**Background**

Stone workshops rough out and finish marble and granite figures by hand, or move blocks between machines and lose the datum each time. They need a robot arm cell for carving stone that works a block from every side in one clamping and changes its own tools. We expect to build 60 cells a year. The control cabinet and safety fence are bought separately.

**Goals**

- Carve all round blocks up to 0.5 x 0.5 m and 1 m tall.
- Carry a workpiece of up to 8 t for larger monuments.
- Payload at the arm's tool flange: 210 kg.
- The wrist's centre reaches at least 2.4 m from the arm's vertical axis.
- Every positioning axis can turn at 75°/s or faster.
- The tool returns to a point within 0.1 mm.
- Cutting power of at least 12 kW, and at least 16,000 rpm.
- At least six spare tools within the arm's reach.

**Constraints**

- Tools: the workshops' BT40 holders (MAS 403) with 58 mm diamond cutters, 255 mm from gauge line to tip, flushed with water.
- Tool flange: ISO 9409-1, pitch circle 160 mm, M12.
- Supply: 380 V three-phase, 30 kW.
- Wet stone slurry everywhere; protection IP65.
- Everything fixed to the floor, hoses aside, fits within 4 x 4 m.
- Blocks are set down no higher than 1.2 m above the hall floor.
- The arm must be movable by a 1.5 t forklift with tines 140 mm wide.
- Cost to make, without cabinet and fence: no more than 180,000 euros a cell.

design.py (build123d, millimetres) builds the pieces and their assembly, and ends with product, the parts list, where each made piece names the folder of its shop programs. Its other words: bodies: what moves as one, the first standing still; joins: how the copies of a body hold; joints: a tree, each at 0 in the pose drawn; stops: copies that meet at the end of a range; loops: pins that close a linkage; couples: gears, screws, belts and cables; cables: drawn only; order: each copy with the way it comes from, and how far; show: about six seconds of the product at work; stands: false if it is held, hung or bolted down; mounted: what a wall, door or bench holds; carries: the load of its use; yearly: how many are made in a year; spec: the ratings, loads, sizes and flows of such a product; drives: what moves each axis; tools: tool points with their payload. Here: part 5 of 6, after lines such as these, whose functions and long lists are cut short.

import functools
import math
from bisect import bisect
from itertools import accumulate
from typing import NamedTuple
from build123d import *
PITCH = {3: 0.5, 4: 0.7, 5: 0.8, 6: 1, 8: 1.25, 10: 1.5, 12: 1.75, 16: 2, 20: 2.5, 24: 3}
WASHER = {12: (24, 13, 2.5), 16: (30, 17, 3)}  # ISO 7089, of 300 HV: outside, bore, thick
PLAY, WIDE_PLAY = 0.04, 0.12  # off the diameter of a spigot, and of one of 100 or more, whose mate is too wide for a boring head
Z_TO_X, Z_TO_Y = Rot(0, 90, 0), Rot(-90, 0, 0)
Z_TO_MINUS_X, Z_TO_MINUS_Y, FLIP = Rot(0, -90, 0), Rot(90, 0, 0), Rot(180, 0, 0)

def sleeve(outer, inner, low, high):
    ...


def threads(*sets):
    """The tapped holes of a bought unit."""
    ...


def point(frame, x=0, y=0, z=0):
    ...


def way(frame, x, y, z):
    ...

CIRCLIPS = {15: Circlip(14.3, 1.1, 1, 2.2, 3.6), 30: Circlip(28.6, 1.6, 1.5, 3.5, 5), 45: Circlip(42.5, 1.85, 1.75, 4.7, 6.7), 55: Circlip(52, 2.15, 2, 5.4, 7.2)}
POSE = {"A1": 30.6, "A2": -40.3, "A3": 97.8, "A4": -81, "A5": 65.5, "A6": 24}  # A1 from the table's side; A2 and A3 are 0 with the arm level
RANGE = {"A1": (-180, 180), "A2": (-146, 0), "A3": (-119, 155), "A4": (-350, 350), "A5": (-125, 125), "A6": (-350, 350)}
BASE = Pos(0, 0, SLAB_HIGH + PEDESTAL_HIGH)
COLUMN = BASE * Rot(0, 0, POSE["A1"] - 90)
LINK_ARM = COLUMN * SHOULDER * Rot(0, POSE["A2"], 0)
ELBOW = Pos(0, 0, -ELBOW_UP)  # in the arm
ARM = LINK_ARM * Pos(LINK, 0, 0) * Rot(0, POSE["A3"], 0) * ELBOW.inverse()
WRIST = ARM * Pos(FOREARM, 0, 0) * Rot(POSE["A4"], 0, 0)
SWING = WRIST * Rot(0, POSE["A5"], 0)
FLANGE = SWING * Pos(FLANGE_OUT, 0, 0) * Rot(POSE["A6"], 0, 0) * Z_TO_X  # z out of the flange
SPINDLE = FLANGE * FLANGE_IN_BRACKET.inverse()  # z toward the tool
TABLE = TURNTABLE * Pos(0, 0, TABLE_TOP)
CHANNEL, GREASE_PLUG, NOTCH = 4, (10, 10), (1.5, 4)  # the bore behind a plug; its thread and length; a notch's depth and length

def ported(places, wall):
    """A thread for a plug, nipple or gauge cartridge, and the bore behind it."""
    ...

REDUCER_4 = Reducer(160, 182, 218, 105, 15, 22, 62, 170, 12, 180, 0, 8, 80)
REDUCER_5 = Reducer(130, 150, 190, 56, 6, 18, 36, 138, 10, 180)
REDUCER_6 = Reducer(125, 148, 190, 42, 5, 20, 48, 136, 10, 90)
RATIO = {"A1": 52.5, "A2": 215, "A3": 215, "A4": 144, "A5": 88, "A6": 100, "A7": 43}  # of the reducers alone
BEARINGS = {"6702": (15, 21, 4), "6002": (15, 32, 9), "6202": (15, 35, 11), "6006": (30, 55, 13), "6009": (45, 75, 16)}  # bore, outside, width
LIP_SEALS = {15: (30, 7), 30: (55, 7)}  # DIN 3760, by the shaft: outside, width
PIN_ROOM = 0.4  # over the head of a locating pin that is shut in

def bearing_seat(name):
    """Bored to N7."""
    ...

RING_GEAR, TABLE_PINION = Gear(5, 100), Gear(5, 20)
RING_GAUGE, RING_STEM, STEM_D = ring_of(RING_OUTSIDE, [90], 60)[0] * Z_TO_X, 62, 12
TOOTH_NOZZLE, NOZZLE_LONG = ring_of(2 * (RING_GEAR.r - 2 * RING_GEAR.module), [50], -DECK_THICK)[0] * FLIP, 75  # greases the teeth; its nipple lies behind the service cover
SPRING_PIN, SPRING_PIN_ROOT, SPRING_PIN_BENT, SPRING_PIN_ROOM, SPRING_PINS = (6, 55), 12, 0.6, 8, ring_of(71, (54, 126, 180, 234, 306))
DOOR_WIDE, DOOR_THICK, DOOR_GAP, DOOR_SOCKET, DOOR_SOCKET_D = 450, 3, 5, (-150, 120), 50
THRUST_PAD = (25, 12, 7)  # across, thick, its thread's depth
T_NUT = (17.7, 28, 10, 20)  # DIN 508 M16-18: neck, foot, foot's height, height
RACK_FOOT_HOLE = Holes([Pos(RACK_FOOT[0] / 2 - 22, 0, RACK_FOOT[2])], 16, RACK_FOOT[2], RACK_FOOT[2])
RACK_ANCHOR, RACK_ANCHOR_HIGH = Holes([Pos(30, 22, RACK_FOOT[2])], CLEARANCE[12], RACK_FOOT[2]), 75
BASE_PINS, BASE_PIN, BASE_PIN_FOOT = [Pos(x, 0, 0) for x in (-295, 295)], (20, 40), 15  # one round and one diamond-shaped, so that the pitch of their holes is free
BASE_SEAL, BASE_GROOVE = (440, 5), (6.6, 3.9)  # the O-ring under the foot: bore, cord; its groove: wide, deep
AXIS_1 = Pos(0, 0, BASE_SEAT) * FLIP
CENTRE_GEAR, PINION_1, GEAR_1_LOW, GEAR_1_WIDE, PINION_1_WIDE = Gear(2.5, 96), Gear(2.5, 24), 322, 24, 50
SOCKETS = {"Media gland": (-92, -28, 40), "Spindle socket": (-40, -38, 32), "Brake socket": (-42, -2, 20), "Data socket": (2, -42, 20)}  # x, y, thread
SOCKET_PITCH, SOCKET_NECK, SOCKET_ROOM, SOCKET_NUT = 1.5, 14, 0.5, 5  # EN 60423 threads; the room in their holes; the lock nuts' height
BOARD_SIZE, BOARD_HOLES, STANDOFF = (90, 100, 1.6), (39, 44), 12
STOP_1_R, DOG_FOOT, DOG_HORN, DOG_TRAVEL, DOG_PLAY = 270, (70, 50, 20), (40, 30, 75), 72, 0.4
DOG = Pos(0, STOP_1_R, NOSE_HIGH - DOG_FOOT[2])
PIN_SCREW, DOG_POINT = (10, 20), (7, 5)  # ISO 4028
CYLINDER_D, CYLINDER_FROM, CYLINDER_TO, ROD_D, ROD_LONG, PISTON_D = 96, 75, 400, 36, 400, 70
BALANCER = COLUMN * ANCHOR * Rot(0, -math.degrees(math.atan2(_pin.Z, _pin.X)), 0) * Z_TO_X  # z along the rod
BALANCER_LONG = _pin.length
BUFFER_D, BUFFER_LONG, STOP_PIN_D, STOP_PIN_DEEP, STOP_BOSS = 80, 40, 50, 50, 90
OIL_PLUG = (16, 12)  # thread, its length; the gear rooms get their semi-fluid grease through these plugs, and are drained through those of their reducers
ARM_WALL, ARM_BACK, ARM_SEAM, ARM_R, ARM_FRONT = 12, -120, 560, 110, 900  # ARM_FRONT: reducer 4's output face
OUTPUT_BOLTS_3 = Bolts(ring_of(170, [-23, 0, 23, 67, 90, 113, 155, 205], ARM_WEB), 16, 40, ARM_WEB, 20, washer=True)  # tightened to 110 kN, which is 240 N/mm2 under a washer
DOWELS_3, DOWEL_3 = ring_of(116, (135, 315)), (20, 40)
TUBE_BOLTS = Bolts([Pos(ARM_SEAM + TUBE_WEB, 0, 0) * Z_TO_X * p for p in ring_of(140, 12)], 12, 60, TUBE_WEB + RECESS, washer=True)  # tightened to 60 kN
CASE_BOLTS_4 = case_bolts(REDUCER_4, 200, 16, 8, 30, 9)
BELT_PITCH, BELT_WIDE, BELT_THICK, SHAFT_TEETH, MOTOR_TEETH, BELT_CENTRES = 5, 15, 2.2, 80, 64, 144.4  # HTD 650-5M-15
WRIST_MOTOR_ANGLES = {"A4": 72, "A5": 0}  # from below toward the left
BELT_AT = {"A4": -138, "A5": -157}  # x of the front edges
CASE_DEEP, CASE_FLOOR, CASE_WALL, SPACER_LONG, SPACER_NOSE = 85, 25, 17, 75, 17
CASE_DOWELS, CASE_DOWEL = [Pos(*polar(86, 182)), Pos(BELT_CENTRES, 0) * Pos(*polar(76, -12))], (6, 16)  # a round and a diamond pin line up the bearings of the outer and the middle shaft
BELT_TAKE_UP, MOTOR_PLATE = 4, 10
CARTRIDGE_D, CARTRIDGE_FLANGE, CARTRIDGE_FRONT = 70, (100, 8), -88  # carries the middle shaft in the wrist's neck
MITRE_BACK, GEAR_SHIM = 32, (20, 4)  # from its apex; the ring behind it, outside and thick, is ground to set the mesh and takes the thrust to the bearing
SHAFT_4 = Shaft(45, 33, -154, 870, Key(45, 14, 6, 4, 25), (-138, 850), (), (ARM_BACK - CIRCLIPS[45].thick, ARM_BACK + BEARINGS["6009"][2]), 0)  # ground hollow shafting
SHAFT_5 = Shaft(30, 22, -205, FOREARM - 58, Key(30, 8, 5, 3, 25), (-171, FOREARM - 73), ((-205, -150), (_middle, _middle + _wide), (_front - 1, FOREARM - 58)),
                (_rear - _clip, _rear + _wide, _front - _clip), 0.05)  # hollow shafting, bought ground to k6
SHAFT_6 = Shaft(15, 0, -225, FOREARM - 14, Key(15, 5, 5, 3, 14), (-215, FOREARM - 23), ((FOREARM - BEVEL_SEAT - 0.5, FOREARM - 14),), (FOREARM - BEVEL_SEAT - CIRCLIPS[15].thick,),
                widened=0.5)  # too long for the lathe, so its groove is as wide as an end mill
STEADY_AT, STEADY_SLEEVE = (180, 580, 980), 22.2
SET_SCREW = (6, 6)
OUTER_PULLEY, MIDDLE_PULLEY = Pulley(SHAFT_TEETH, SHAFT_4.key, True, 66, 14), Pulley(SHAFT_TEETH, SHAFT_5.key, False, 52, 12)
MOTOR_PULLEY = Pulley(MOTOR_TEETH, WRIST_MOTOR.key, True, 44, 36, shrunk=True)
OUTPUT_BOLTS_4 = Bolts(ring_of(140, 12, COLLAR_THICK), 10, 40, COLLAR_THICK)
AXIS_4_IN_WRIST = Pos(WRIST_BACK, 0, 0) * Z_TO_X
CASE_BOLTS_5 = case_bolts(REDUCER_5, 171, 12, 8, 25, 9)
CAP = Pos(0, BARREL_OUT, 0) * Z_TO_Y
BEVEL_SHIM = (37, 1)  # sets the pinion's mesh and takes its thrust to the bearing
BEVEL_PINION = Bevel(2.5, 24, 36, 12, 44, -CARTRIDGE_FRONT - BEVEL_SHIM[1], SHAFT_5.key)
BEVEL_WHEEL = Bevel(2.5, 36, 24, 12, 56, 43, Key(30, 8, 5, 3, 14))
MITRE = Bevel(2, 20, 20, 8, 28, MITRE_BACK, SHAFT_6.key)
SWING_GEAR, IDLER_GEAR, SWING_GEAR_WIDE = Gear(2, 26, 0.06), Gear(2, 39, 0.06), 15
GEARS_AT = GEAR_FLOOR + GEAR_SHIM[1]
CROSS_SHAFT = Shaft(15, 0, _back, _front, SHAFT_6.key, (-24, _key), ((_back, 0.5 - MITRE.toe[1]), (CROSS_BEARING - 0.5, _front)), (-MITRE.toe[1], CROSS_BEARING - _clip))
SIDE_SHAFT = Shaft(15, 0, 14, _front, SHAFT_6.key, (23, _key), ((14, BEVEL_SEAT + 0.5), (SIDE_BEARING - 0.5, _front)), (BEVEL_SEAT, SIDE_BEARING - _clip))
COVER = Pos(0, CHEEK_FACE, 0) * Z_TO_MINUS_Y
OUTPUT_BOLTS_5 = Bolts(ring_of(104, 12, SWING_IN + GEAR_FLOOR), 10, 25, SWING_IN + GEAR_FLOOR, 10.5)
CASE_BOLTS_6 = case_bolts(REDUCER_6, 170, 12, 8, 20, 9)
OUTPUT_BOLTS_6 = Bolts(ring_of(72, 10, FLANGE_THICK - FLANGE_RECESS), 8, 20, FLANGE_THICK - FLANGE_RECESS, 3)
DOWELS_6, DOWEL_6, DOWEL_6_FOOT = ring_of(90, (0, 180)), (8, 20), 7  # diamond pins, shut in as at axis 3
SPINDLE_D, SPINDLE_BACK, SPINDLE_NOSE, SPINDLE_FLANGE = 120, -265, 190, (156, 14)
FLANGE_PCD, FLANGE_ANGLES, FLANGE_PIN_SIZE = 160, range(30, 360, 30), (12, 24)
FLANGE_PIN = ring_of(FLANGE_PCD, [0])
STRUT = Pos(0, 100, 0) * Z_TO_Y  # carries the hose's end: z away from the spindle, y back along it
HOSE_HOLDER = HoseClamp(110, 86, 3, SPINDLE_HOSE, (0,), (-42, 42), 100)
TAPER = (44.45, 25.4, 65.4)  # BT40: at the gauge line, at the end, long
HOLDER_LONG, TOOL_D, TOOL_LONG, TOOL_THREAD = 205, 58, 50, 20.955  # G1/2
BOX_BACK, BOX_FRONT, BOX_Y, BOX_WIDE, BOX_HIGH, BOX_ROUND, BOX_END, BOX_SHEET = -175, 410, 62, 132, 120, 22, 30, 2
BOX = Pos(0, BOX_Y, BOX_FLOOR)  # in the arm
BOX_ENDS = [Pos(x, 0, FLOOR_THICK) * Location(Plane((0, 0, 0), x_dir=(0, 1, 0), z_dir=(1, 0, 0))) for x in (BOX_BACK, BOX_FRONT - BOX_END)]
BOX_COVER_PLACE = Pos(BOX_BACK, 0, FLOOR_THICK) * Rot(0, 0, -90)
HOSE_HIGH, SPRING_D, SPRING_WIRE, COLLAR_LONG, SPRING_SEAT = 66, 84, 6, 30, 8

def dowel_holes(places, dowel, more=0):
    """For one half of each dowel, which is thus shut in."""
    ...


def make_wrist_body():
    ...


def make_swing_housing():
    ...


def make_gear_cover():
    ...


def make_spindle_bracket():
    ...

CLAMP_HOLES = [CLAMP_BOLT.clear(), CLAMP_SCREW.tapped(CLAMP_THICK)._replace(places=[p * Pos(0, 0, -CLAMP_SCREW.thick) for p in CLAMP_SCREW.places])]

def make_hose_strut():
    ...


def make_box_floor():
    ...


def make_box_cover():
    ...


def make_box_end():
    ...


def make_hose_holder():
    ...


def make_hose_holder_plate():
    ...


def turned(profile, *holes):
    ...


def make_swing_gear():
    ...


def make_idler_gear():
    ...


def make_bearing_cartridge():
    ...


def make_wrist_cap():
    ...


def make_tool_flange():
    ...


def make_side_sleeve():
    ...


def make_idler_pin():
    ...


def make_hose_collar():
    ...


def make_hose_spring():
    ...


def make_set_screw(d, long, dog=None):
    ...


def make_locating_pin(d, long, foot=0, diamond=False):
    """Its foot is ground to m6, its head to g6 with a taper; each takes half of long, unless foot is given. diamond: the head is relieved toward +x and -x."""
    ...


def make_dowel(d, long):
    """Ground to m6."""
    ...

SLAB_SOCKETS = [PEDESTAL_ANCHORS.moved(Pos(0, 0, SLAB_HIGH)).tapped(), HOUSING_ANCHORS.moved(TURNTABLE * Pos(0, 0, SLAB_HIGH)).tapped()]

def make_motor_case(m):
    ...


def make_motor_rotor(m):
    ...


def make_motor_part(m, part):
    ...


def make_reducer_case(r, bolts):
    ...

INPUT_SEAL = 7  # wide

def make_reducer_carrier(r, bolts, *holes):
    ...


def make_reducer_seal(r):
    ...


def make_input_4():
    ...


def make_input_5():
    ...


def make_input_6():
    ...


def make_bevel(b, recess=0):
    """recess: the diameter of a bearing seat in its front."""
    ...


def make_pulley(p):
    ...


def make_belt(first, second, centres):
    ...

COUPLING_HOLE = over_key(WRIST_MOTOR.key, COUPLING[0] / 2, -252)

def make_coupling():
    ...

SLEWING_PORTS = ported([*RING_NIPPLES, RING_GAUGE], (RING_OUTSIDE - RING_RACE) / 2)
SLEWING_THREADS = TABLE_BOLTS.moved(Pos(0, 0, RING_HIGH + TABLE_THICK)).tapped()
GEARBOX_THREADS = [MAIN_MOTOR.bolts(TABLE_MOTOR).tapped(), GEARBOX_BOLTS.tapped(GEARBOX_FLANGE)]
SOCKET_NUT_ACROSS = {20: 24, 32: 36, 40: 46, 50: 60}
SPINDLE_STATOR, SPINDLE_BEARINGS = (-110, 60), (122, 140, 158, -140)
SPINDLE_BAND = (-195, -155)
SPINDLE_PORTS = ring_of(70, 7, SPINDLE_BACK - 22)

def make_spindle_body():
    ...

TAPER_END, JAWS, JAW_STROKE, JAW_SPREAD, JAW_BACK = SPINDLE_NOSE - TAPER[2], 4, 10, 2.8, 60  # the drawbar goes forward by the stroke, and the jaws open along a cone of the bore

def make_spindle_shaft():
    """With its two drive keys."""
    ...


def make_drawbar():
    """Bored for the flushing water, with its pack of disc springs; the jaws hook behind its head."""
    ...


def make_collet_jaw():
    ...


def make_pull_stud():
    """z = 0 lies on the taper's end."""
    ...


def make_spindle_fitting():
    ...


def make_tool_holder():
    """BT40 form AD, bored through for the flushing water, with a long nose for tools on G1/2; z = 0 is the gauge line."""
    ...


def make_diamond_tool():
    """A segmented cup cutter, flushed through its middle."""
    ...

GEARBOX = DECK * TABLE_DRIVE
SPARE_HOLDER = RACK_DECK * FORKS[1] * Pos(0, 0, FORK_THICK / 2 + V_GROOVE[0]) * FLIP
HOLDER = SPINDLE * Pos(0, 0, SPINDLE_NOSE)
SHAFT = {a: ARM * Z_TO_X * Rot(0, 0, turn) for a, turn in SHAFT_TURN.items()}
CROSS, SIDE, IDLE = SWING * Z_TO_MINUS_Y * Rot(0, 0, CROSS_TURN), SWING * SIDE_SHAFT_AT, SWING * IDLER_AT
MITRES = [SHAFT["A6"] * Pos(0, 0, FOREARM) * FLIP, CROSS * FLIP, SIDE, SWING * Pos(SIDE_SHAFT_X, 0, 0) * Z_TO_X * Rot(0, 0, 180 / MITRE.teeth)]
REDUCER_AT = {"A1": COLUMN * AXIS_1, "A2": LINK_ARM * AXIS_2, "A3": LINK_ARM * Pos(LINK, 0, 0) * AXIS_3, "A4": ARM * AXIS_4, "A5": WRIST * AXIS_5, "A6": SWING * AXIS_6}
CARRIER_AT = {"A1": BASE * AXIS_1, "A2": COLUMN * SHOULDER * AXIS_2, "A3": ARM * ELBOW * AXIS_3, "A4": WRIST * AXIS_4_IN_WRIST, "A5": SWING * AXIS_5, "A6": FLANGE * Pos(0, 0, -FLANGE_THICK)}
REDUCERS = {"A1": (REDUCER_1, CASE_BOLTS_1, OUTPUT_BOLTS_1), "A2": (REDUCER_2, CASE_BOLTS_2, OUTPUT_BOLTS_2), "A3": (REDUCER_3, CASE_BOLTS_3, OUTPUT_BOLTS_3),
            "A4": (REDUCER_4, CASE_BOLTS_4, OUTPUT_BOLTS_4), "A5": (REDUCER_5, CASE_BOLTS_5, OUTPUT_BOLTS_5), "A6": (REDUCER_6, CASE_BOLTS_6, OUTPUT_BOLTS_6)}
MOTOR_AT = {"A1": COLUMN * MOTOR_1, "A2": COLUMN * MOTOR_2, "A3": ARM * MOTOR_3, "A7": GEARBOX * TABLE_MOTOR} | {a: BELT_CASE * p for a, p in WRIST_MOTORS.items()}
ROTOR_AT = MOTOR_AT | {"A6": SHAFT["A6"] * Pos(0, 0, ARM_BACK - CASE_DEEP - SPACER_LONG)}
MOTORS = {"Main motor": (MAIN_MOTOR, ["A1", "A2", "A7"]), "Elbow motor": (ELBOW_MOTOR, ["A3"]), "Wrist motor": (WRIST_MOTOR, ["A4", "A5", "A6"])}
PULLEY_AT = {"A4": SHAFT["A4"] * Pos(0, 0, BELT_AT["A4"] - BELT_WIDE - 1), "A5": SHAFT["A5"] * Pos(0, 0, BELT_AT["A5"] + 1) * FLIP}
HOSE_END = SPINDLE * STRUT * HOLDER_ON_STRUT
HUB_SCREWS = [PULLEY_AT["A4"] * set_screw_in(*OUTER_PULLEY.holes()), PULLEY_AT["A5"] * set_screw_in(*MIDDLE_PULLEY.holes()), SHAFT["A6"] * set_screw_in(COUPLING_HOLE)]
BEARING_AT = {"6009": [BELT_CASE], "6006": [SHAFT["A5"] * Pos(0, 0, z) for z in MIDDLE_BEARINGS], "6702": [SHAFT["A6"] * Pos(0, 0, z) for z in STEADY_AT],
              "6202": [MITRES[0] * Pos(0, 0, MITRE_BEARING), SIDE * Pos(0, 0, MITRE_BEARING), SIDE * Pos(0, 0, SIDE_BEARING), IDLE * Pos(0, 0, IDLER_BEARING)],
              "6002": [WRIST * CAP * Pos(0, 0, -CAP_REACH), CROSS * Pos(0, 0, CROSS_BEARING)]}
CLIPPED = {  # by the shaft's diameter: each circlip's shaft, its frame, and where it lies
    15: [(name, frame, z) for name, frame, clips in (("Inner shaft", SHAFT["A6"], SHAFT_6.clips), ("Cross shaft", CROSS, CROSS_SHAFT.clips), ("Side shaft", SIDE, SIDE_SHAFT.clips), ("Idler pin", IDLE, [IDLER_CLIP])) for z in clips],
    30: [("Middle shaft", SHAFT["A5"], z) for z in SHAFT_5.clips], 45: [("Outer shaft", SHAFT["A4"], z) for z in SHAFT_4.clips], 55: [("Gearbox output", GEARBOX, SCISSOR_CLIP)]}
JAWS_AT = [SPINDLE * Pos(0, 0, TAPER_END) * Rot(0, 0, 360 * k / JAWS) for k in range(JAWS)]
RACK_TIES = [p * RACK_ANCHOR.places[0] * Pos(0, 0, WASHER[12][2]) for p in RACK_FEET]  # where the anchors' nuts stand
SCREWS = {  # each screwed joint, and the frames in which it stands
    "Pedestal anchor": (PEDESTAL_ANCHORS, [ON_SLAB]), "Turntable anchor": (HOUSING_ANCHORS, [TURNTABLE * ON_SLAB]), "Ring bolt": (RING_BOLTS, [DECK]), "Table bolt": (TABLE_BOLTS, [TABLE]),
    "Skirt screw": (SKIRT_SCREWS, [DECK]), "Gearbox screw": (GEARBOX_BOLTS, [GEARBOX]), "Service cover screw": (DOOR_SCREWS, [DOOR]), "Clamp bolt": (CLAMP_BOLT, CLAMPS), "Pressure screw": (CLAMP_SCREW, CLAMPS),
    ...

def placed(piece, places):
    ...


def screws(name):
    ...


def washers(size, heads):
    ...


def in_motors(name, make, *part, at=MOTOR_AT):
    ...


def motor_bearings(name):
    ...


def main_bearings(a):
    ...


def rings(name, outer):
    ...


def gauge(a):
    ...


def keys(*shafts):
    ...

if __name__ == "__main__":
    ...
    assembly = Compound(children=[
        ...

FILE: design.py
        *keys((SHAFT["A6"], SHAFT_6), (CROSS, CROSS_SHAFT), (SIDE, SIDE_SHAFT)),  # Small key
        PULLEY_AT["A4"] * make_pulley(OUTER_PULLEY),  # Outer pulley-1
        PULLEY_AT["A5"] * make_pulley(MIDDLE_PULLEY),  # Middle pulley-1
        *placed(make_set_screw(*SET_SCREW), HUB_SCREWS),  # Hub set screw
        *placed(make_pulley(MOTOR_PULLEY), [ROTOR_AT[a] * Pos(0, 0, x + 1 - ARM_BACK + CASE_DEEP + MOTOR_PLATE) * FLIP for a, x in BELT_AT.items()]),  # Motor pulley
        *placed(make_belt(OUTER_PULLEY, MOTOR_PULLEY, BELT_CENTRES), [ARM * Z_TO_X * Rot(0, 0, WRIST_MOTOR_ANGLES[a]) * Pos(0, 0, x - BELT_WIDE) for a, x in BELT_AT.items()]),  # Motor belt
        SHAFT["A6"] * make_coupling(),  # Coupling-1
        *rings("6009", True),  # 6009 outer ring
        *rings("6009", False),  # 6009 inner ring
        *rings("6006", True),  # 6006 outer ring
        *rings("6006", False),  # 6006 inner ring
        *rings("6702", True),  # 6702 outer ring
        *rings("6702", False),  # 6702 inner ring
        *placed(turned(sleeve(STEADY_SLEEVE, BEARINGS["6702"][1], 0, BEARINGS["6702"][2])), BEARING_AT["6702"]),  # Steady sleeve
        *rings("6202", True),  # 6202 outer ring
        *rings("6202", False),  # 6202 inner ring
        *rings("6002", True),  # 6002 outer ring
        *rings("6002", False),  # 6002 inner ring
        REDUCER_AT["A4"] * make_reducer_case(REDUCER_4, CASE_BOLTS_4),  # A4 reducer case-1
        CARRIER_AT["A4"] * make_reducer_carrier(REDUCER_4, OUTPUT_BOLTS_4),  # A4 reducer carrier-1
        SHAFT["A4"] * Pos(0, 0, ARM_FRONT) * make_input_4(),  # A4 reducer input-1
        *main_bearings("A4"),  # A4 main bearing
        REDUCER_AT["A4"] * make_reducer_seal(REDUCER_4),  # A4 seal-1
        *placed(turned(sleeve(REDUCER_4.input_seal, REDUCER_4.bore, 0, INPUT_SEAL)), [REDUCER_AT["A4"] * Pos(0, 0, z) for z in (-REDUCER_4.length, -2 - INPUT_SEAL)]),  # A4 input seal
        gauge("A4"),  # A4 gauge cartridge-1
        WRIST * make_wrist_body(),  # Wrist body-1
        WRIST * AXIS_4_IN_WRIST * make_bearing_cartridge(),  # Bearing cartridge-1
        WRIST * CAP * make_wrist_cap(),  # Wrist cap-1
        WRIST * Z_TO_MINUS_X * make_bevel(BEVEL_PINION, bearing_seat("6202")),  # Bevel pinion-1
        WRIST * Z_TO_X * Pos(0, 0, CARTRIDGE_FRONT) * turned(sleeve(BEVEL_SHIM[0], SHAFT_5.d + 0.1, 0, BEVEL_SHIM[1])),  # Bevel shim-1
        WRIST * Z_TO_MINUS_Y * Rot(0, 0, 180 / BEVEL_WHEEL.teeth) * make_bevel(BEVEL_WHEEL),  # Bevel wheel-1
        *placed(make_bevel(MITRE), MITRES),  # Mitre gear
        REDUCER_AT["A5"] * make_reducer_case(REDUCER_5, CASE_BOLTS_5),  # A5 reducer case-1
        CARRIER_AT["A5"] * make_reducer_carrier(REDUCER_5, OUTPUT_BOLTS_5),  # A5 reducer carrier-1
        REDUCER_AT["A5"] * Rot(0, 0, 180 / BEVEL_WHEEL.teeth) * make_input_5(),  # A5 reducer input-1
        *main_bearings("A5"),  # A5 main bearing
        REDUCER_AT["A5"] * make_reducer_seal(REDUCER_5),  # A5 seal-1
        gauge("A5"),  # A5 gauge cartridge-1
        SWING * make_swing_housing(),  # Swing housing-1
        SIDE * make_side_sleeve(),  # Side sleeve-1
        *placed(make_swing_gear(), [p * Pos(0, 0, GEARS_AT) for p in (CROSS, SIDE)]),  # Swing gear
        IDLE * make_idler_pin(),  # Idler pin-1
        IDLE * Pos(0, 0, GEARS_AT) * Rot(0, 0, 180) * make_idler_gear(),  # Idler gear-1
        SWING * COVER * make_gear_cover(),  # Gear cover-1
        REDUCER_AT["A6"] * make_reducer_case(REDUCER_6, CASE_BOLTS_6),  # A6 reducer case-1
        CARRIER_AT["A6"] * make_reducer_carrier(REDUCER_6, OUTPUT_BOLTS_6, dowel_holes(DOWELS_6, DOWEL_6, PIN_ROOM)),  # A6 reducer carrier-1
        *placed(make_locating_pin(*DOWEL_6, DOWEL_6_FOOT, diamond=True), [CARRIER_AT["A6"] * p * FLIP for p in DOWELS_6]),  # A6 dowel
        REDUCER_AT["A6"] * Rot(0, 0, 180 / MITRE.teeth) * make_input_6(),  # A6 reducer input-1
        *main_bearings("A6"),  # A6 main bearing
        REDUCER_AT["A6"] * make_reducer_seal(REDUCER_6),  # A6 seal-1
        gauge("A6"),  # A6 gauge cartridge-1
        FLANGE * make_tool_flange(),  # Tool flange-1
        FLANGE * FLANGE_PIN[0] * make_dowel(*FLANGE_PIN_SIZE),  # Flange pin-1
        SPINDLE * make_spindle_bracket(),  # Spindle bracket-1
        SPINDLE * STRUT * make_hose_strut(),  # Hose strut-1
        *placed(make_hose_holder(), HOSE_HOLDER.halves(HOSE_END)),  # Hose holder
        *placed(make_hose_holder_plate(), HOSE_HOLDER.plates(HOSE_END)),  # Hose holder plate
        SPINDLE * make_spindle_body(),  # Spindle body-1
        SPINDLE * turned(sleeve(102, 68, *SPINDLE_STATOR)),  # Spindle stator-1
        SPINDLE * turned(sleeve(SPINDLE_D - 2, SPINDLE_D - WIDE_PLAY - 8, *SPINDLE_BAND)),  # Spindle sensor ring-1
        *placed(turned(sleeve(80, 55.06, 0, 13)), [SPINDLE * Pos(0, 0, z) for z in SPINDLE_BEARINGS]),  # Spindle bearing
        *placed(make_spindle_fitting(), [SPINDLE * p for p in SPINDLE_PORTS]),  # Spindle fitting
        SPINDLE * make_spindle_shaft(),  # Spindle shaft-1
        SPINDLE * make_drawbar(),  # Drawbar-1
        *placed(make_collet_jaw(), JAWS_AT),  # Collet jaw
        *placed(make_pull_stud(), [p * Pos(0, 0, -TAPER[2]) for p in (HOLDER, SPARE_HOLDER)]),  # Pull stud
        *placed(make_tool_holder(), [HOLDER, SPARE_HOLDER]),  # Tool holder
        HOLDER * Pos(0, 0, HOLDER_LONG) * make_diamond_tool(),  # Diamond tool-1
        ARM * BOX * make_box_floor(),  # Box floor-1
        *placed(make_box_end(), [ARM * BOX * BOX_ENDS[0] * Pos(0, 0, BOX_END) * Rot(0, 180, 0), ARM * BOX * BOX_ENDS[1]]),  # Box end
        ARM * BOX * BOX_COVER_PLACE * make_box_cover(),  # Box cover-1
        ARM * BOX * BOX_ENDS[0] * Pos(0, HOSE_HIGH, BOX_END - SPRING_SEAT) * make_hose_collar(),  # Hose collar-1
        ARM * BOX * BOX_ENDS[0] * Pos(0, HOSE_HIGH, BOX_END - SPRING_SEAT + COLLAR_LONG) * make_hose_spring(),  # Hose spring-1
        *in_motors("Main motor", make_motor_case),  # Main motor case
        *in_motors("Main motor", make_motor_rotor, at=ROTOR_AT),  # Main motor rotor
        *in_motors("Main motor", make_motor_part, "stator"),  # Main motor stator
        *in_motors("Main motor", make_motor_part, "brake"),  # Main motor brake
        *in_motors("Main motor", make_motor_part, "resolver"),  # Main motor resolver
        *motor_bearings("Main motor"),  # Main motor bearing
        *in_motors("Elbow motor", make_motor_case),  # Elbow motor case
        *in_motors("Elbow motor", make_motor_rotor, at=ROTOR_AT),  # Elbow motor rotor
        *in_motors("Elbow motor", make_motor_part, "stator"),  # Elbow motor stator
        *in_motors("Elbow motor", make_motor_part, "brake"),  # Elbow motor brake
        *in_motors("Elbow motor", make_motor_part, "resolver"),  # Elbow motor resolver
        *motor_bearings("Elbow motor"),  # Elbow motor bearing
        *in_motors("Wrist motor", make_motor_case),  # Wrist motor case
        *in_motors("Wrist motor", make_motor_rotor, at=ROTOR_AT),  # Wrist motor rotor
        *in_motors("Wrist motor", make_motor_part, "stator"),  # Wrist motor stator
        *in_motors("Wrist motor", make_motor_part, "brake"),  # Wrist motor brake
        *in_motors("Wrist motor", make_motor_part, "resolver"),  # Wrist motor resolver
        *motor_bearings("Wrist motor"),  # Wrist motor bearing
        *screws("Pedestal anchor"),  # Pedestal anchor
        *screws("Turntable anchor"),  # Turntable anchor
        *screws("Ring bolt"),  # Ring bolt
        *screws("Table bolt"),  # Table bolt
        *screws("Skirt screw"),  # Skirt screw
        *screws("Gearbox screw"),  # Gearbox screw
        *screws("Service cover screw"),  # Service cover screw
        *screws("Clamp bolt"),  # Clamp bolt
        *screws("Pressure screw"),  # Pressure screw
        *screws("Levelling screw"),  # Levelling screw
        *screws("Rack lid screw"),  # Rack lid screw
        *screws("Fork screw"),  # Fork screw
        *screws("Base bolt"),  # Base bolt
        *screws("Connector plate screw"),  # Connector plate screw
        *screws("Board screw"),  # Board screw
        *screws("Standoff screw"),  # Standoff screw
        *screws("Earth screw"),  # Earth screw
        *screws("Pocket screw"),  # Pocket screw
        *screws("Hose clamp screw"),  # Hose clamp screw
        *screws("Tube bolt"),  # Tube bolt
        *screws("Belt case screw"),  # Belt case screw
        *screws("Cap screw"),  # Cap screw
        *screws("Gear cover screw"),  # Gear cover screw
        *screws("Bracket bolt"),  # Bracket bolt
        *screws("Strut screw"),  # Strut screw
        *screws("Holder screw"),  # Holder screw
        *screws("Spindle screw"),  # Spindle screw
        *screws("Box floor screw"),  # Box floor screw
        *screws("Box end screw"),  # Box end screw
        *screws("Box cover screw"),  # Box cover screw
        *screws("Main motor screw"),  # Main motor screw
        *screws("Elbow motor screw"),  # Elbow motor screw
        *screws("Wrist motor screw"),  # Wrist motor screw
        *screws("Spacer screw"),  # Spacer screw
        *screws("Motor plate screw"),  # Motor plate screw
        *screws("Window screw"),  # Window screw
        *screws("Retainer screw"),  # Retainer screw
        *screws("Sleeve screw"),  # Sleeve screw
        *screws("Dog cover screw"),  # Dog cover screw
        *screws("Grommet plate screw"),  # Grommet plate screw
        *screws("Motor socket screw"),  # Motor socket screw
        *screws("A1 case bolt"),  # A1 case bolt
        *screws("A2 case bolt"),  # A2 case bolt
        *screws("A3 case bolt"),  # A3 case bolt
        *screws("A4 case bolt"),  # A4 case bolt
        *screws("A5 case bolt"),  # A5 case bolt
        *screws("A6 case bolt"),  # A6 case bolt
        *screws("A1 output bolt"),  # A1 output bolt
        *screws("A2 output bolt"),  # A2 output bolt
        *screws("A3 output bolt"),  # A3 output bolt
        *screws("A4 output bolt"),  # A4 output bolt
        *screws("A5 output bolt"),  # A5 output bolt
        *screws("A6 output bolt"),  # A6 output bolt
        *washers(16, OUTPUT_BOLTS_3.heads(CARRIER_AT["A3"])),  # M16 washer
        *washers(12, TUBE_BOLTS.heads(ARM) + RACK_TIES),  # M12 washer
    ])


# ======================================================================================================================
# The product
# ======================================================================================================================
ORANGE, BLACK, DARK, PALE = "#f0480c paint", "#161616 paint", "#2f3234 paint", "#d2cec8 paint"
S235, IRON, A356, POM, EPDM = "mild steel S235", "ductile iron", "aluminium A356", "acetal (POM)", "rubber EPDM"  # the A356 is heat-treated to T6
GEAR_STEEL, PIN_STEEL = "case-hardening steel 16MnCr5", "alloy steel 42CrMo4"
MADE = {
    "Pedestal foot": (S235, ORANGE), "Pedestal shell": (S235, ORANGE), "Pedestal top": (S235, ORANGE), "Pedestal rib": (S235, ORANGE),
    "Turntable foot": (S235, PALE), "Turntable shell": (S235, ORANGE), "Service cover": (S235, ORANGE), "Deck": (S235, ORANGE), "Skirt": (S235, ORANGE),
    "Table pinion": (GEAR_STEEL, "steel"), "Table plate": (S235, "nickel"), "Clamp angle": (S235, PALE), "Clamp gusset": (S235, PALE),
    "Rack end": (S235, DARK), "Rack side": (S235, PALE), "Rack top": (S235, DARK), "Rack lid": (S235, "white paint"), "Rack foot": (S235, DARK), "Tool fork": (POM, "dark grey plastic"),
    "Fork plate": (S235, DARK), "Panel gasket": (EPDM, "black rubber"), "Harness grommet": (EPDM, "black rubber"), "Pocket web": (S235, "grey paint"), "Stop pin": (PIN_STEEL, "blackened steel"),
    "Base": (IRON, BLACK), "Connector plate": (S235, "zinc steel"), "Resolver board": ("FR4", "green"), "Pocket arm": (S235, "grey paint"), "Fork pocket": (S235, "grey paint"),
    "Column": (IRON, ORANGE), "A1 pinion": (GEAR_STEEL, "steel"), "Balancer pin": (PIN_STEEL, "blackened steel"), "Link arm": (IRON, ORANGE), "Hose clamp": (POM, "black plastic"),
    "Arm housing": (A356, ORANGE), "Arm tube": (A356, ORANGE), "Belt case": (A356, BLACK), "Motor spacer": ("aluminium 6061-T6", BLACK),
    "Outer shaft": ("hardened shaft steel", "steel"), "Middle shaft": ("hardened shaft steel", "steel"), "Inner shaft": ("steel C45", "steel"), "Cross shaft": ("steel C45", "steel"), "Side shaft": ("steel C45", "steel"),
    "Wrist body": (IRON, ORANGE), "Bearing cartridge": ("steel C45", "steel"), "Wrist cap": ("steel C45", ORANGE), "Swing housing": (IRON, ORANGE), "Side sleeve": ("steel C45", "steel"),
    "Swing gear": (GEAR_STEEL, "steel"), "Idler gear": (GEAR_STEEL, "steel"), "Idler pin": (PIN_STEEL, "steel"), "Gear cover": (A356, ORANGE), "Tool flange": ("steel C45", "nickel"), "Spindle bracket": (A356, ORANGE),
    "Door bar": (S235, ORANGE), "Door gasket": (EPDM, "black rubber"), "Scissor gear": (GEAR_STEEL, "steel"), "Rack pad": (S235, DARK), "Stop dog": ("steel C45", "zinc steel"), "Dog cover": (S235, BLACK),
    "Grommet plate": (S235, BLACK), "Motor plate": (S235, BLACK), "Window cover": (S235, BLACK), "Bearing retainer": (S235, "zinc steel"),
    "Hose strut": (S235, BLACK), "Hose holder": (POM, "black plastic"), "Hose holder plate": (S235, BLACK), "Hose clamp plate": (S235, BLACK),
    "Box floor": (S235, BLACK), "Box end": (POM, "black plastic"), "Box cover": (S235, BLACK), "Hose collar": (POM, "black plastic"), "Hose spring": ("spring steel", "blackened steel"),
}
TAPPED = {"Clamp angle": {"threads": threads(CLAMP_HOLES[1])}, "Rack foot": {"threads": threads(RACK_FOOT_HOLE)}}  # screws run through these into a second thread


def bought(name, finish="steel", material="steel C45", **more):
    return {"bought": name, "finish": finish, "material": material} | more


def thread(d, pitch, start, end, male=True):
    return {"male": male, "d": d, "pitch": pitch, "from": [0, 0, start], "to": [0, 0, end]}


def unit(name, parts):
    """The pieces of one bought unit: {piece: (finish, grams, tapped holes ...)}."""
    return {piece: bought(name, finish, grams=grams) | ({"threads": threads(*holes)} if holes else {}) for piece, (finish, grams, *holes) in parts.items()}


def socket(name, d, grams):
    return bought(name, "nickel", "brass C360", grams=grams, threads=[thread(d, SOCKET_PITCH, 0, -SOCKET_NECK)])


def dowel(d, long):
    return bought(f"hardened dowel pin ISO 8734 {d} x {long}", material="bearing steel 100Cr6")


def locating_pin(d, long, foot=0, diamond=False):
    return bought(f"hardened and ground locating pin {d} m6 x {foot or long // 2} / {d} g6 x {long // 2}, {'diamond' if diamond else 'round'}", material="bearing steel 100Cr6")


def pulley(p):
    return bought(f"timing pulley HTD 5M-15, {p.teeth} teeth, one flange, bore {p.key.shaft} with keyway", "blackened steel") | ({"threads": threads(*p.holes())} if p.holes() else {})


def motor_pieces(name, rating, kg):
    shares = {"case": (BLACK, 290), "stator": ("copper", 380), "rotor": ("steel", 220), "brake": ("blackened steel", 75), "resolver": ("brass", 10), "bearing": ("steel", 12)}
    return unit(f"AC servo motor {rating}, 400 V, 3000 rpm, IP65, with 24 V brake, resolver and thermistor", {f"{name} {part}": (finish, round(kg * share)) for part, (finish, share) in shares.items()})


def reducer_pieces(a, kind, newton_metres, case, carrier, shaft, bearing, paint=ORANGE):
    r, _, output = REDUCERS[a]
    plugs = ported([r.port(90), r.port(-90)], 0)[0]
    return unit(f"{kind} cycloidal reducer {RATIO[a]}:1, {newton_metres} N m at low speed, with main bearings, seals, grease ports and gauge cartridge", {
        f"{a} reducer case": (paint, case, plugs), f"{a} reducer carrier": ("steel", carrier, output.tapped()), f"{a} reducer input": ("blackened steel", shaft),
        f"{a} main bearing": ("chrome", bearing), f"{a} seal": ("black rubber", bearing // 8), f"{a} gauge cartridge": ("steel", 18)} | ({f"{a} input seal": ("black rubber", 25)} if r.input_seal else {}))


def fitting(name):
    return bought(f"{name}, M{GREASE_PLUG[0]}", "zinc steel", threads=[thread(GREASE_PLUG[0], PITCH[GREASE_PLUG[0]], 0, -GREASE_PLUG[1])])


# At low speed: the motor's torque by the ratio, less the losses, or the reducer's rating if that is lower. Stretched out with 210 kg, axis 2 needs 10900;
# the balancer gives 7150 of that (40 kN on a lever of 179), which leaves its motor 3750
# The wrist's reducers are built to the arm maker's order; at 15 rpm for 6000 hours they bear about half of what they hold at low speed
RATED = {"A1": (4900, 12000), "A2": (6500, 17000), "A3": (4600, 11500), "A4": (1400, 3400), "A5": (1300, 3200), "A6": (800, 2000), "A7": (3000, 7000)}  # N m at the joint, and its peak
SPEED = {"A1": 86, "A2": 84, "A3": 84, "A4": 100, "A5": 110, "A6": 184, "A7": 84}

STEADY = "ball bearing 6702-2RS with a bonded rubber sleeve"
BOUGHT = {
    "Slab": bought("concrete foundation slab C25/30, cast on site, with M20 anchor sockets", "#9a9792 paint", "concrete", grams=2150000, threads=threads(*SLAB_SOCKETS)),
    "Marble block": bought("white marble block 300 x 480 x 975", "#ebebe7 paint", "marble", grams=380000, prop=True),
    "T-nut": bought("T-slot nut DIN 508 M16 x 18", "blackened steel", threads=[thread(16, 2, 0, T_NUT[3], False)]),
    "Thrust pad": bought("screw-on thrust pad 25, M12", "blackened steel", threads=[thread(12, PITCH[12], THRUST_PAD[1], THRUST_PAD[1] - THRUST_PAD[2], False)]),
    "Lock nut": {"bought": "ISO4032 M16"}, "Jam nut": {"bought": "ISO4035 M12"}, "Earth washer": bought("serrated lock washer DIN 6798 A 8.4", "zinc steel", "spring steel"), "Earth nut": {"bought": "ISO4032 M8"},
    "Base pin": locating_pin(*BASE_PIN, BASE_PIN_FOOT), "Diamond pin": locating_pin(*BASE_PIN, BASE_PIN_FOOT, diamond=True), "Flange pin": dowel(*FLANGE_PIN_SIZE),
    "A3 dowel": locating_pin(*DOWEL_3, diamond=True), "A6 dowel": locating_pin(*DOWEL_6, DOWEL_6_FOOT, diamond=True),
    "Case dowel": locating_pin(*CASE_DOWEL), "Case diamond dowel": locating_pin(*CASE_DOWEL, diamond=True),
    "Spring pin": bought("ground spring steel pin {} m6 x {}".format(*SPRING_PIN), material="spring steel"),
    "Rack anchor": bought("bonded anchor stud M12 x 160", "zinc steel", threads=[thread(12, PITCH[12], 0, RACK_ANCHOR_HIGH)]), "Anchor nut": {"bought": "ISO4032 M12"},
    **{f"M{d} washer": {"bought": f"ISO7089 M{d}"} for d in WASHER},
    **{f"Circlip {d}": bought(f"circlip DIN 471 {d} x {c.thick}", "blackened steel", "spring steel", flexible=True) for d, c in CIRCLIPS.items()},
    "Grease plug": {"bought": "ISO4026 M{}x{}".format(*GREASE_PLUG)}, "Ring nipple": fitting(f"grease nipple DIN 71412 on an extension of {RING_STEM}"),
    "Tooth nozzle": fitting(f"grease nipple DIN 71412 with a nozzle tube of {NOZZLE_LONG}"), "A7 gauge cartridge": fitting(f"gauge cartridge on an extension of {RING_STEM}"),
    "Pin set screw": bought("dog point set screw ISO 4028 M{} x {}".format(*PIN_SCREW), "blackened steel", threads=[thread(PIN_SCREW[0], PITCH[PIN_SCREW[0]], 0, DOG_POINT[1] + 1.5 - PIN_SCREW[1])]),
    "Hub set screw": {"bought": "ISO4026 M{}x{}".format(*SET_SCREW)}, "Oil plug": {"bought": "ISO4026 M{}x{}".format(*OIL_PLUG)},
    "Standoff": bought("hexagon spacer M3 x 12, tapped through", "brass", "brass C360", threads=[thread(3, 0.5, 0, STANDOFF, False)]),
    "Table socket": socket("panel socket M50 x 1.5, 4 poles 630 V 75 A and 12 for signals, keyed, IP67", DOOR_SOCKET_D, 260),
    "Motor socket": bought("bulkhead socket size 24B with gasket, modules for 6 poles of 70 A and 12 of 40 A and earth, 690 V, keyed, IP65", "grey paint", "aluminium A380", grams=420),
    "Brake socket": socket("panel socket M20 x 1.5, 12 poles, 60 V 5 A, keyed, IP67", SOCKETS["Brake socket"][2], 40),
    "Spindle socket": socket("panel socket M32 x 1.5, 4 + 12 poles, 630 V 50 A, keyed, IP67", SOCKETS["Spindle socket"][2], 120),
    "Data socket": socket("panel socket M20 x 1.5, 12 poles, 60 V 3 A, keyed, IP67", SOCKETS["Data socket"][2], 40),
    "Media gland": socket("cable gland M40 x 1.5 for 19 to 28, IP68", SOCKETS["Media gland"][2], 140),
    **{f"M{d} lock nut": bought(f"gland lock nut M{d} x 1.5", "nickel", "brass C360", threads=[thread(d, SOCKET_PITCH, 0, SOCKET_NUT, False)]) for d in SOCKET_NUT_ACROSS},
    "Pipe seal": bought("radial shaft seal 90 x 110 x 8 NBR", "black rubber", "rubber NBR"), "Base seal": bought("O-ring {} x {} NBR".format(*BASE_SEAL), "black rubber", "rubber NBR"),
    **{f"{name} shaft seal": bought("radial shaft seal DIN 3760 {} x {} x {} FKM".format(d, *LIP_SEALS[d]), "black rubber", "rubber FKM") for name, d in (("Inner", SHAFT_6.d), ("Middle", SHAFT_5.d))},
    "Hose grommet": bought("conduit grommet 52 / 60", "black rubber", EPDM), "Harness end": bought("potted conduit end 52 / 60 with eight outlets, IP67", "black rubber", EPDM),
    "Stop buffer": bought(f"polyurethane spring tube {BUFFER_D} / {STOP_PIN_D} x {BUFFER_LONG}", "#f0480c plastic", "TPU"),
    "Outer key": SHAFT_4.key.bought(), "Large key": SHAFT_5.key.bought(), "Small key": SHAFT_6.key.bought(), "Gear shim": bought("spacer ring 15 x {} x {}, in steps of 0.05".format(*GEAR_SHIM)),
    "Coupling": bought("keyed sleeve coupling 24 / 15", "blackened steel", threads=threads(COUPLING_HOLE)), "Bevel shim": bought("shim ring 30 x 37 x 1"),
    "Bevel pinion": bought("ground bevel gear module 2.5, 24 teeth, 60 HRC"), "Bevel wheel": bought("ground bevel gear module 2.5, 36 teeth, 60 HRC"),
    "Mitre gear": bought("ground mitre gear module 2, 20 teeth, 60 HRC"),
    "Motor pulley": pulley(MOTOR_PULLEY), "Outer pulley": pulley(OUTER_PULLEY), "Middle pulley": pulley(MIDDLE_PULLEY),
    "Motor belt": bought("timing belt HTD 650-5M-15, carbon cord", "black rubber", "rubber CR"),
    "Tool holder": bought("tool holder BT40 AD to G1/2, 205 long", "blackened steel", threads=[thread(16, 2, -TAPER[2], 28 - TAPER[2], False), thread(TOOL_THREAD, 1.814, HOLDER_LONG, HOLDER_LONG - 24, False)]),
    "Diamond tool": bought("diamond cup cutter 58 mm, G1/2", threads=[thread(TOOL_THREAD, 1.814, 0, -18)]),
    "Pull stud": bought("pull stud MAS P40T-1, bored through", threads=[thread(16, PITCH[16], 0, 25)]),
    **{f"{n} {ring} ring": {"bought": f"BEARING {n}-2RS"} if n in ("6002", "6202") else bought(STEADY if n == "6702" else f"ball bearing {n}-2RS") for n in BEARINGS for ring in ("outer", "inner")},
    "Steady sleeve": bought(STEADY, "black rubber", "rubber NBR"),
    **unit("four-point slewing ring bearing 732 x 80, inner gear module 5, 100 teeth", {"Slewing outer ring": ("blackened steel", 54000, SLEWING_PORTS[0]), "Slewing inner ring": ("steel", 62000, SLEWING_THREADS)}),
    **unit("planetary gearbox 43:1, 900 N m", {"Gearbox case": (BLACK, 17000, *GEARBOX_THREADS), "Gearbox output": ("steel", 9000), "Gearbox input": ("steel", 1000)}),
    **unit("hydropneumatic balancer cylinder 70 / 36, stroke 230, 40 kN", {"Balancer cylinder": (BLACK, 30000), "Balancer rod": ("chrome", 5000)}),
    **unit("motor spindle 15 kW, 380 V, 18500 rpm, BT40, water cooled, with thermal protector, rotary union, air seal and tool release", {
        "Spindle body": ("stainless steel", 15000), "Spindle stator": ("copper", 6000), "Spindle sensor ring": ("black plastic", 150), "Spindle bearing": ("chrome", 200),
        "Spindle fitting": ("nickel", 18), "Spindle shaft": ("steel", 6000), "Drawbar": ("blackened steel", 900), "Collet jaw": ("steel", 10)}),
    **motor_pieces("Main motor", "6.5 kW, 36 N m at standstill", 32), **motor_pieces("Elbow motor", "5 kW, 26 N m at standstill", 27), **motor_pieces("Wrist motor", "3 kW, 10 N m at standstill", 11),
    **reducer_pieces("A1", "hollow", 4900, 24000, 58000, 9500, 3000), **reducer_pieces("A2", "flanged", 7000, 24000, 42000, 3200, 1500), **reducer_pieces("A3", "flanged", 4900, 15000, 24000, 2700, 900),
    **reducer_pieces("A4", "hollow", 1400, 7600, 9700, 1100, 380), **reducer_pieces("A5", "hollow", 1300, 3000, 4200, 420, 220), **reducer_pieces("A6", "flat", 800, 2600, 2900, 540, 220, BLACK),
    **{name: bolts.bought() for name, (bolts, _) in SCREWS.items()},
}


def some(name, first, last=None):
    return [f"{name}-{k}" for k in range(first, (last or first) + 1)]


def one(*names):
    return [f"{name}-1" for name in names]


def screwed(name, *frames):
    """The copies of a screw: all, or those in these frames, counted from 1."""
    bolts, stands = SCREWS[name]
    n = len(bolts.places)
    return [c for k in frames or range(1, len(stands) + 1) for c in some(name, n * k - n + 1, n * k)]


MOTOR_OF = {a: (name, k) for name, (_, axes) in MOTORS.items() for k, a in enumerate(axes, 1)}


def stator(a):
    name, k = MOTOR_OF[a]
    return [f"{name} {part}-{k}" for part in ("stator", "case", "brake", "resolver")] + some(f"{name} bearing", 2 * k - 1, 2 * k)


def rotor(a):
    return "{} rotor-{}".format(*MOTOR_OF[a])


def plugs(a):
    k = list(REDUCERS).index(a) + 1
    return some("Grease plug", 2 * k - 1, 2 * k)


def case_side(a):
    return one(f"{a} reducer case", f"{a} seal", f"{a} gauge cartridge") + some(f"{a} main bearing", 1, 2) + screwed(f"{a} case bolt") + plugs(a)


def carrier_side(a):
    return one(f"{a} reducer carrier") + screwed(f"{a} output bolt")


def whole_reducer(a):
    return one(f"{a} reducer case", f"{a} seal", f"{a} reducer carrier", f"{a} reducer input", f"{a} gauge cartridge") + some(f"{a} main bearing", 1, 2) + some("A4 input seal", 1, 2) * (a == "A4")


def clamp_set(k):
    return some("Hose clamp", 2 * k - 1, 2 * k) + [f"Hose clamp plate-{k}", f"Hose clamp screw-{k}"]


# Each belt is listed with the housing round it. The hose collar slides 300 with its hose and squeezes its spring from 90 to 440 N; both are listed with the arm
SPINDLE_FIXED = one("Spindle body", "Spindle stator", "Spindle sensor ring") + some("Spindle bearing", 1, 4) + some("Spindle fitting", 1, len(SPINDLE_PORTS))
SPINDLE_TURNING = one("Spindle shaft", "Drawbar") + some("Collet jaw", 1, JAWS)
BODIES = {
    "ground": one("Slab"),
    "table": one("Slewing inner ring", "Table plate", "Marble block") + screwed("Table bolt") + screwed("Clamp bolt") + screwed("Pressure screw") + [c for n in ("Clamp angle", "Clamp gusset", "T-nut", "Thrust pad", "Jam nut") for c in some(n, 1, 8)],
    "table pinion": one("Gearbox output", "Table pinion", "Scissor gear", "Circlip 55") + some("Spring pin", 1, len(SPRING_PINS)), "A7 rotor": [rotor("A7"), "Gearbox input-1"], "stop dog": one("Stop dog"),
    "column": one("Column", "Pipe seal", "Harness grommet", "Grommet plate", "Oil plug", "Balancer pin", "Pin set screw", "Stop pin", "Stop buffer") + ["Stop pin-3", "Stop buffer-3"]
    + case_side("A1") + carrier_side("A2") + stator("A1") + stator("A2") + screwed("Main motor screw", 1, 2) + screwed("Grommet plate screw") + clamp_set(3),
    "centre gear": one("A1 reducer input"), "A1 rotor": [rotor("A1"), "A1 pinion-1"], "A2 rotor": [rotor("A2"), "A2 reducer input-1"],
    "balancer": one("Balancer cylinder"), "balancer rod": one("Balancer rod"),
    "link arm": ["Link arm-1", "Balancer pin-2", "Pin set screw-2", "Stop pin-2", "Stop buffer-2"] + clamp_set(1) + clamp_set(2) + case_side("A2") + case_side("A3"),

    "arm": one("Arm housing", "Arm tube", "Belt case", "Window cover", "Motor spacer", "6009 outer ring", "Bearing retainer", "A4 input seal", "Box floor", "Box cover", "Hose collar", "Hose spring", "Hose grommet", "Harness end")
    + ["6006 outer ring-3"] + one("Case dowel", "Case diamond dowel") + [c for n in ("A3 dowel", "Motor plate", "Box end", "Motor belt") for c in some(n, 1, 2)] + some("M16 washer", 1, 8) + some("M12 washer", 1, 12)
    + carrier_side("A3") + case_side("A4") + [c for a in ("A3", "A4", "A5", "A6") for c in stator(a)]
    + [c for n in ("Tube bolt", "Belt case screw", "Window screw", "Retainer screw", "Elbow motor screw", "Wrist motor screw", "Motor plate screw", "Spacer screw", "Box floor screw", "Box end screw", "Box cover screw") for c in screwed(n)],
    "A3 rotor": [rotor("A3"), "A3 reducer input-1"], "A4 rotor": [rotor("A4"), "Motor pulley-1"], "A5 rotor": [rotor("A5"), "Motor pulley-2"],
    "outer shaft": one("Outer shaft", "Outer pulley", "Hub set screw", "A4 reducer input", "6009 inner ring") + some("Outer key", 1, 2) + some("Circlip 45", 1, 2),
    "wrist": one("Wrist body", "Bearing cartridge", "Middle shaft seal", "Wrist cap", "6002 outer ring") + some("6006 outer ring", 1, 2) + ["Oil plug-2", "A4 input seal-2"] + carrier_side("A4") + case_side("A5") + screwed("Cap screw"),
    "middle shaft": one("Middle shaft", "Middle pulley", "Bevel pinion", "Bevel shim", "6202 outer ring", "Inner shaft seal") + ["Hub set screw-2"] + some("Large key", 1, 2)
    + [c for n in ("Circlip 30", "6006 inner ring", "6702 outer ring", "Steady sleeve") for c in some(n, 1, 3)],
    "inner shaft": one("Inner shaft", "Coupling", "Mitre gear", "Gear shim", "6202 inner ring", "Circlip 15") + [rotor("A6"), "Hub set screw-3"] + some("Small key", 1, 2) + some("6702 inner ring", 1, 3),
    "A5 input": one("A5 reducer input", "Bevel wheel"),
    "swing": one("Swing housing", "Side sleeve", "Idler pin", "Gear cover") + ["Oil plug-3", "Grease plug-13", "6002 outer ring-2", "6202 inner ring-4", "Circlip 15-6"] + some("6202 outer ring", 2, 3)
    + carrier_side("A5") + case_side("A6") + screwed("Gear cover screw") + screwed("Sleeve screw"),
    "cross shaft": ["Cross shaft-1", "Mitre gear-2", "Swing gear-1", "Gear shim-2", "Gear shim-4"] + some("Small key", 3, 4) + some("6002 inner ring", 1, 2) + some("Circlip 15", 2, 3),
    "idler": ["Idler gear-1", "6202 outer ring-4"],
    "side shaft": ["Side shaft-1", "Mitre gear-3", "Swing gear-2", "Gear shim-3", "Gear shim-5"] + some("Small key", 5, 6) + some("6202 inner ring", 2, 3) + some("Circlip 15", 4, 5),
    "A6 input": ["A6 reducer input-1", "Mitre gear-4"],
    "flange": one("Tool flange", "Flange pin", "Spindle bracket", "Hose strut", "Hose holder plate") + some("Hose holder", 1, 2) + some("A6 dowel", 1, 2) + SPINDLE_FIXED + carrier_side("A6")
    + [c for n in ("Bracket bolt", "Spindle screw", "Strut screw", "Holder screw") for c in screwed(n)],
    "spindle": SPINDLE_TURNING + one("Pull stud", "Tool holder", "Diamond tool"),
}

X, Y, Z = (1, 0, 0), (0, 1, 0), (0, 0, 1)
BACK, RIGHT, DOWN = (-1, 0, 0), (0, -1, 0), (0, 0, -1)


def hinge(name, on, moves, frame, axis, along=None):
    """along: the frame of the axis, if it isn't that of the point."""
    joint = {"name": name, "type": "hinge", "on": on, "moves": moves, "at": point(frame), "axis": way(along or frame, *axis)}
    return joint | ({"range": [round(v - POSE[name], 1) for v in RANGE[name]]} if name in RANGE else {})


# The ranges are the bare arm's. With the spindle and its hose on, the cell's program keeps A5 within 95 degrees where they would meet the forearm, and A4 and A6 within
# the hose's spare length. Each axis is zeroed where the pin of its gauge cartridge drops into its notch; board and cabinet then count the motors' turns, and store them while the brakes hold
JOINTS = [
    hinge("A1", "ground", "column", COLUMN * AXIS_1, DOWN), hinge("A2", "column", "link arm", LINK_ARM, Y), hinge("A3", "link arm", "arm", ARM * ELBOW, Y),
    hinge("A4", "arm", "wrist", WRIST, X), hinge("A5", "wrist", "swing", WRIST, Y), hinge("A6", "swing", "flange", FLANGE, Z), hinge("A7", "ground", "table", TABLE, Z),
    hinge("spindle", "flange", "spindle", SPINDLE, Z), hinge("table pinion", "ground", "table pinion", GEARBOX, Z), hinge("A7 rotor", "ground", "A7 rotor", MOTOR_AT["A7"], Z),
    hinge("centre gear", "column", "centre gear", COLUMN * AXIS_1, DOWN), hinge("A1 rotor", "column", "A1 rotor", MOTOR_AT["A1"], DOWN),
    hinge("A2 rotor", "column", "A2 rotor", MOTOR_AT["A2"], DOWN), hinge("A3 rotor", "arm", "A3 rotor", MOTOR_AT["A3"], DOWN),
    hinge("outer shaft", "arm", "outer shaft", ARM, X), hinge("A4 rotor", "arm", "A4 rotor", MOTOR_AT["A4"], Z), hinge("A5 rotor", "arm", "A5 rotor", MOTOR_AT["A5"], Z),
    hinge("A5 input", "wrist", "A5 input", WRIST, Y), hinge("middle shaft", "wrist", "middle shaft", WRIST, X), hinge("inner shaft", "wrist", "inner shaft", WRIST, X),
    hinge("cross shaft", "swing", "cross shaft", WRIST, Y), hinge("idler", "swing", "idler", IDLE, DOWN), hinge("side shaft", "swing", "side shaft", SIDE, DOWN), hinge("A6 input", "swing", "A6 input", FLANGE, Z),
    hinge("balancer", "column", "balancer", BALANCER, Y),
    {"name": "stop dog", "type": "slide", "on": "ground", "moves": "stop dog", "at": point(BASE * DOG), "axis": X, "range": [-DOG_TRAVEL, DOG_TRAVEL]},  # it lies where the buffer last left it
    {"name": "balancer rod", "type": "slide", "on": "balancer", "moves": "balancer rod", "at": point(BALANCER), "axis": way(BALANCER, *Z),
     "range": [round(CYLINDER_FROM + 20 + ROD_LONG - BALANCER_LONG, 1), round(CYLINDER_TO - 60 + ROD_LONG - BALANCER_LONG, 1)]},
]


def geared(follows, drive, ratio, *between, **more):
    return {"follows": follows, "drive": drive, "ratio": ratio, "between": list(between)} | more


def reduced(follows, a, output="carrier"):
    return geared(follows, a, RATIO[a], f"{a} reducer input-1", f"{a} reducer {output}-1", unit=True)


def belted(follows, drive, belt, *between):
    return {"follows": follows, "drive": drive, "between": list(between), "belt": belt}


COUPLES = [
    reduced("centre gear", "A1"), geared("A1 rotor", "centre gear", -CENTRE_GEAR.teeth / PINION_1.teeth, "A1 pinion-1", "A1 reducer input-1"),
    reduced("A2 rotor", "A2", "case"), reduced("A3 rotor", "A3"),
    reduced("outer shaft", "A4"), belted("A4 rotor", "outer shaft", "Motor belt-1", "Motor pulley-1", "Outer pulley-1"),
    reduced("A5 input", "A5"), geared("middle shaft", "A5 input", -BEVEL_WHEEL.teeth / BEVEL_PINION.teeth, "Bevel pinion-1", "Bevel wheel-1"),
    belted("A5 rotor", "middle shaft", "Motor belt-2", "Motor pulley-2", "Middle pulley-1"),
    reduced("A6 input", "A6"), geared("side shaft", "A6 input", 1, "Mitre gear-3", "Mitre gear-4"),
    geared("idler", "side shaft", -SWING_GEAR.teeth / IDLER_GEAR.teeth, "Idler gear-1", "Swing gear-2"), geared("cross shaft", "idler", -IDLER_GEAR.teeth / SWING_GEAR.teeth, "Swing gear-1", "Idler gear-1"),
    geared("inner shaft", "cross shaft", 1, "Mitre gear-1", "Mitre gear-2"),
    geared("table pinion", "A7", RING_GEAR.teeth / TABLE_PINION.teeth, "Table pinion-1", "Slewing inner ring-1"),
    geared("A7 rotor", "table pinion", RATIO["A7"], "Gearbox input-1", "Gearbox output-1", unit=True),
]
# The wrist is coupled: motors 5 and 6 also turn with A4. The first mitre pair is a differential, so the controller also turns motor 6 a degree for each degree of A5; that share is not listed
DRIVES = [{"joint": a, "by": [stator(a)[0], rotor(a)], "rated": rated, "peak": peak, "speed": SPEED[a], "brake": True} | ({"with": "A4"} if a in ("A5", "A6") else {})
          for a, (rated, peak) in RATED.items()] + [{"joint": "spindle", "by": ["Spindle stator-1", "Spindle shaft-1"], "rated": 24, "peak": 32, "speed": 18500 * 6}]


def all_to(first, others, how):
    return [[first, other, how] for other in others]


JOINS = [
    *[j for shell in some("Pedestal shell", 1, 2) for j in all_to(shell, one("Pedestal foot", "Pedestal top"), "weld")], ["Pedestal shell-1", "Pedestal shell-2", "weld"],  # MAG fillets
    *all_to("Pedestal top-1", some("Pedestal rib", 1, 8), "weld"), *all_to("Pedestal shell-1", some("Pedestal rib", 1, 2) + some("Pedestal rib", 7, 8), "weld"), *all_to("Pedestal shell-2", some("Pedestal rib", 3, 6), "weld"),
    *all_to("Turntable shell-1", one("Turntable foot", "Deck") + some("Door bar", 1, 2), "weld"), ["Door bar-1", "Turntable foot-1", "weld"], ["Door bar-2", "Deck-1", "weld"],
    *[[f"Clamp angle-{k}", f"Clamp gusset-{k}", "weld"] for k in range(1, 9)],
    *[[f"Pocket arm-{k}", f"Fork pocket-{k}", "weld"] for k in (1, 2)], *[j for k in (1, 2) for n in ("Pocket arm", "Fork pocket") for j in all_to(f"{n}-{k}", some("Pocket web", 2 * k - 1, 2 * k), "weld")],
    *[j for k in (1, 2) for j in all_to(f"Rack end-{k}", some("Rack side", 1, 2) + ["Rack top-1"] + some("Rack foot", 2 * k - 1, 2 * k), "weld")],
    ["Tool holder-2", "Tool fork-2", "snap"],
    *all_to("Pedestal top-1", one("Base pin", "Diamond pin"), "press"), ["Flange pin-1", "Tool flange-1", "press"], *all_to("Column-1", one("Pipe seal", "Harness grommet", "Stop pin") + ["Stop pin-3"], "press"),
    ["Stop pin-2", "Link arm-1", "press"], *all_to("Arm housing-1", one("Hose grommet", "Harness end", "Case dowel", "Case diamond dowel") + some("A3 dowel", 1, 2), "press"), ["Idler pin-1", "Swing housing-1", "press"],
    *all_to("Tool flange-1", some("A6 dowel", 1, 2), "press"), *all_to("Table pinion-1", some("Spring pin", 1, len(SPRING_PINS)), "press"),
    *[[f"Stop buffer-{k}", f"Stop pin-{k}", "glue"] for k in (1, 2, 3)], *all_to("Inner shaft-1", some("6702 inner ring", 1, 3), "glue"),  # the rings with retaining compound
    *[[f"Circlip {d}-{k}", f"{name}-1", "snap"] for d, clips in CLIPPED.items() for k, (name, *_) in enumerate(clips, 1)],
    ["Table pinion-1", "Gearbox output-1", "press"], ["A1 pinion-1", rotor("A1"), "press"], ["Motor pulley-1", rotor("A4"), "press"], ["Motor pulley-2", rotor("A5"), "press"],
    ["Bevel wheel-1", "A5 reducer input-1", "press"], ["Mitre gear-4", "A6 reducer input-1", "press"], ["Swing gear-1", "Cross shaft-1", "press"], ["Swing gear-2", "Side shaft-1", "press"],
    # Bearings and seals, and the bevel gears on the long shafts, are pressed
    ["6009 outer ring-1", "Arm housing-1", "press"], ["6009 inner ring-1", "Outer shaft-1", "press"], *all_to("Bearing cartridge-1", [*some("6006 outer ring", 1, 2), "Middle shaft seal-1"], "press"),
    *all_to("Middle shaft-1", ["Bevel pinion-1", *some("6006 inner ring", 1, 3), *some("Steady sleeve", 1, 3)], "press"), *all_to("Bevel pinion-1", one("6202 outer ring", "Inner shaft seal"), "press"),
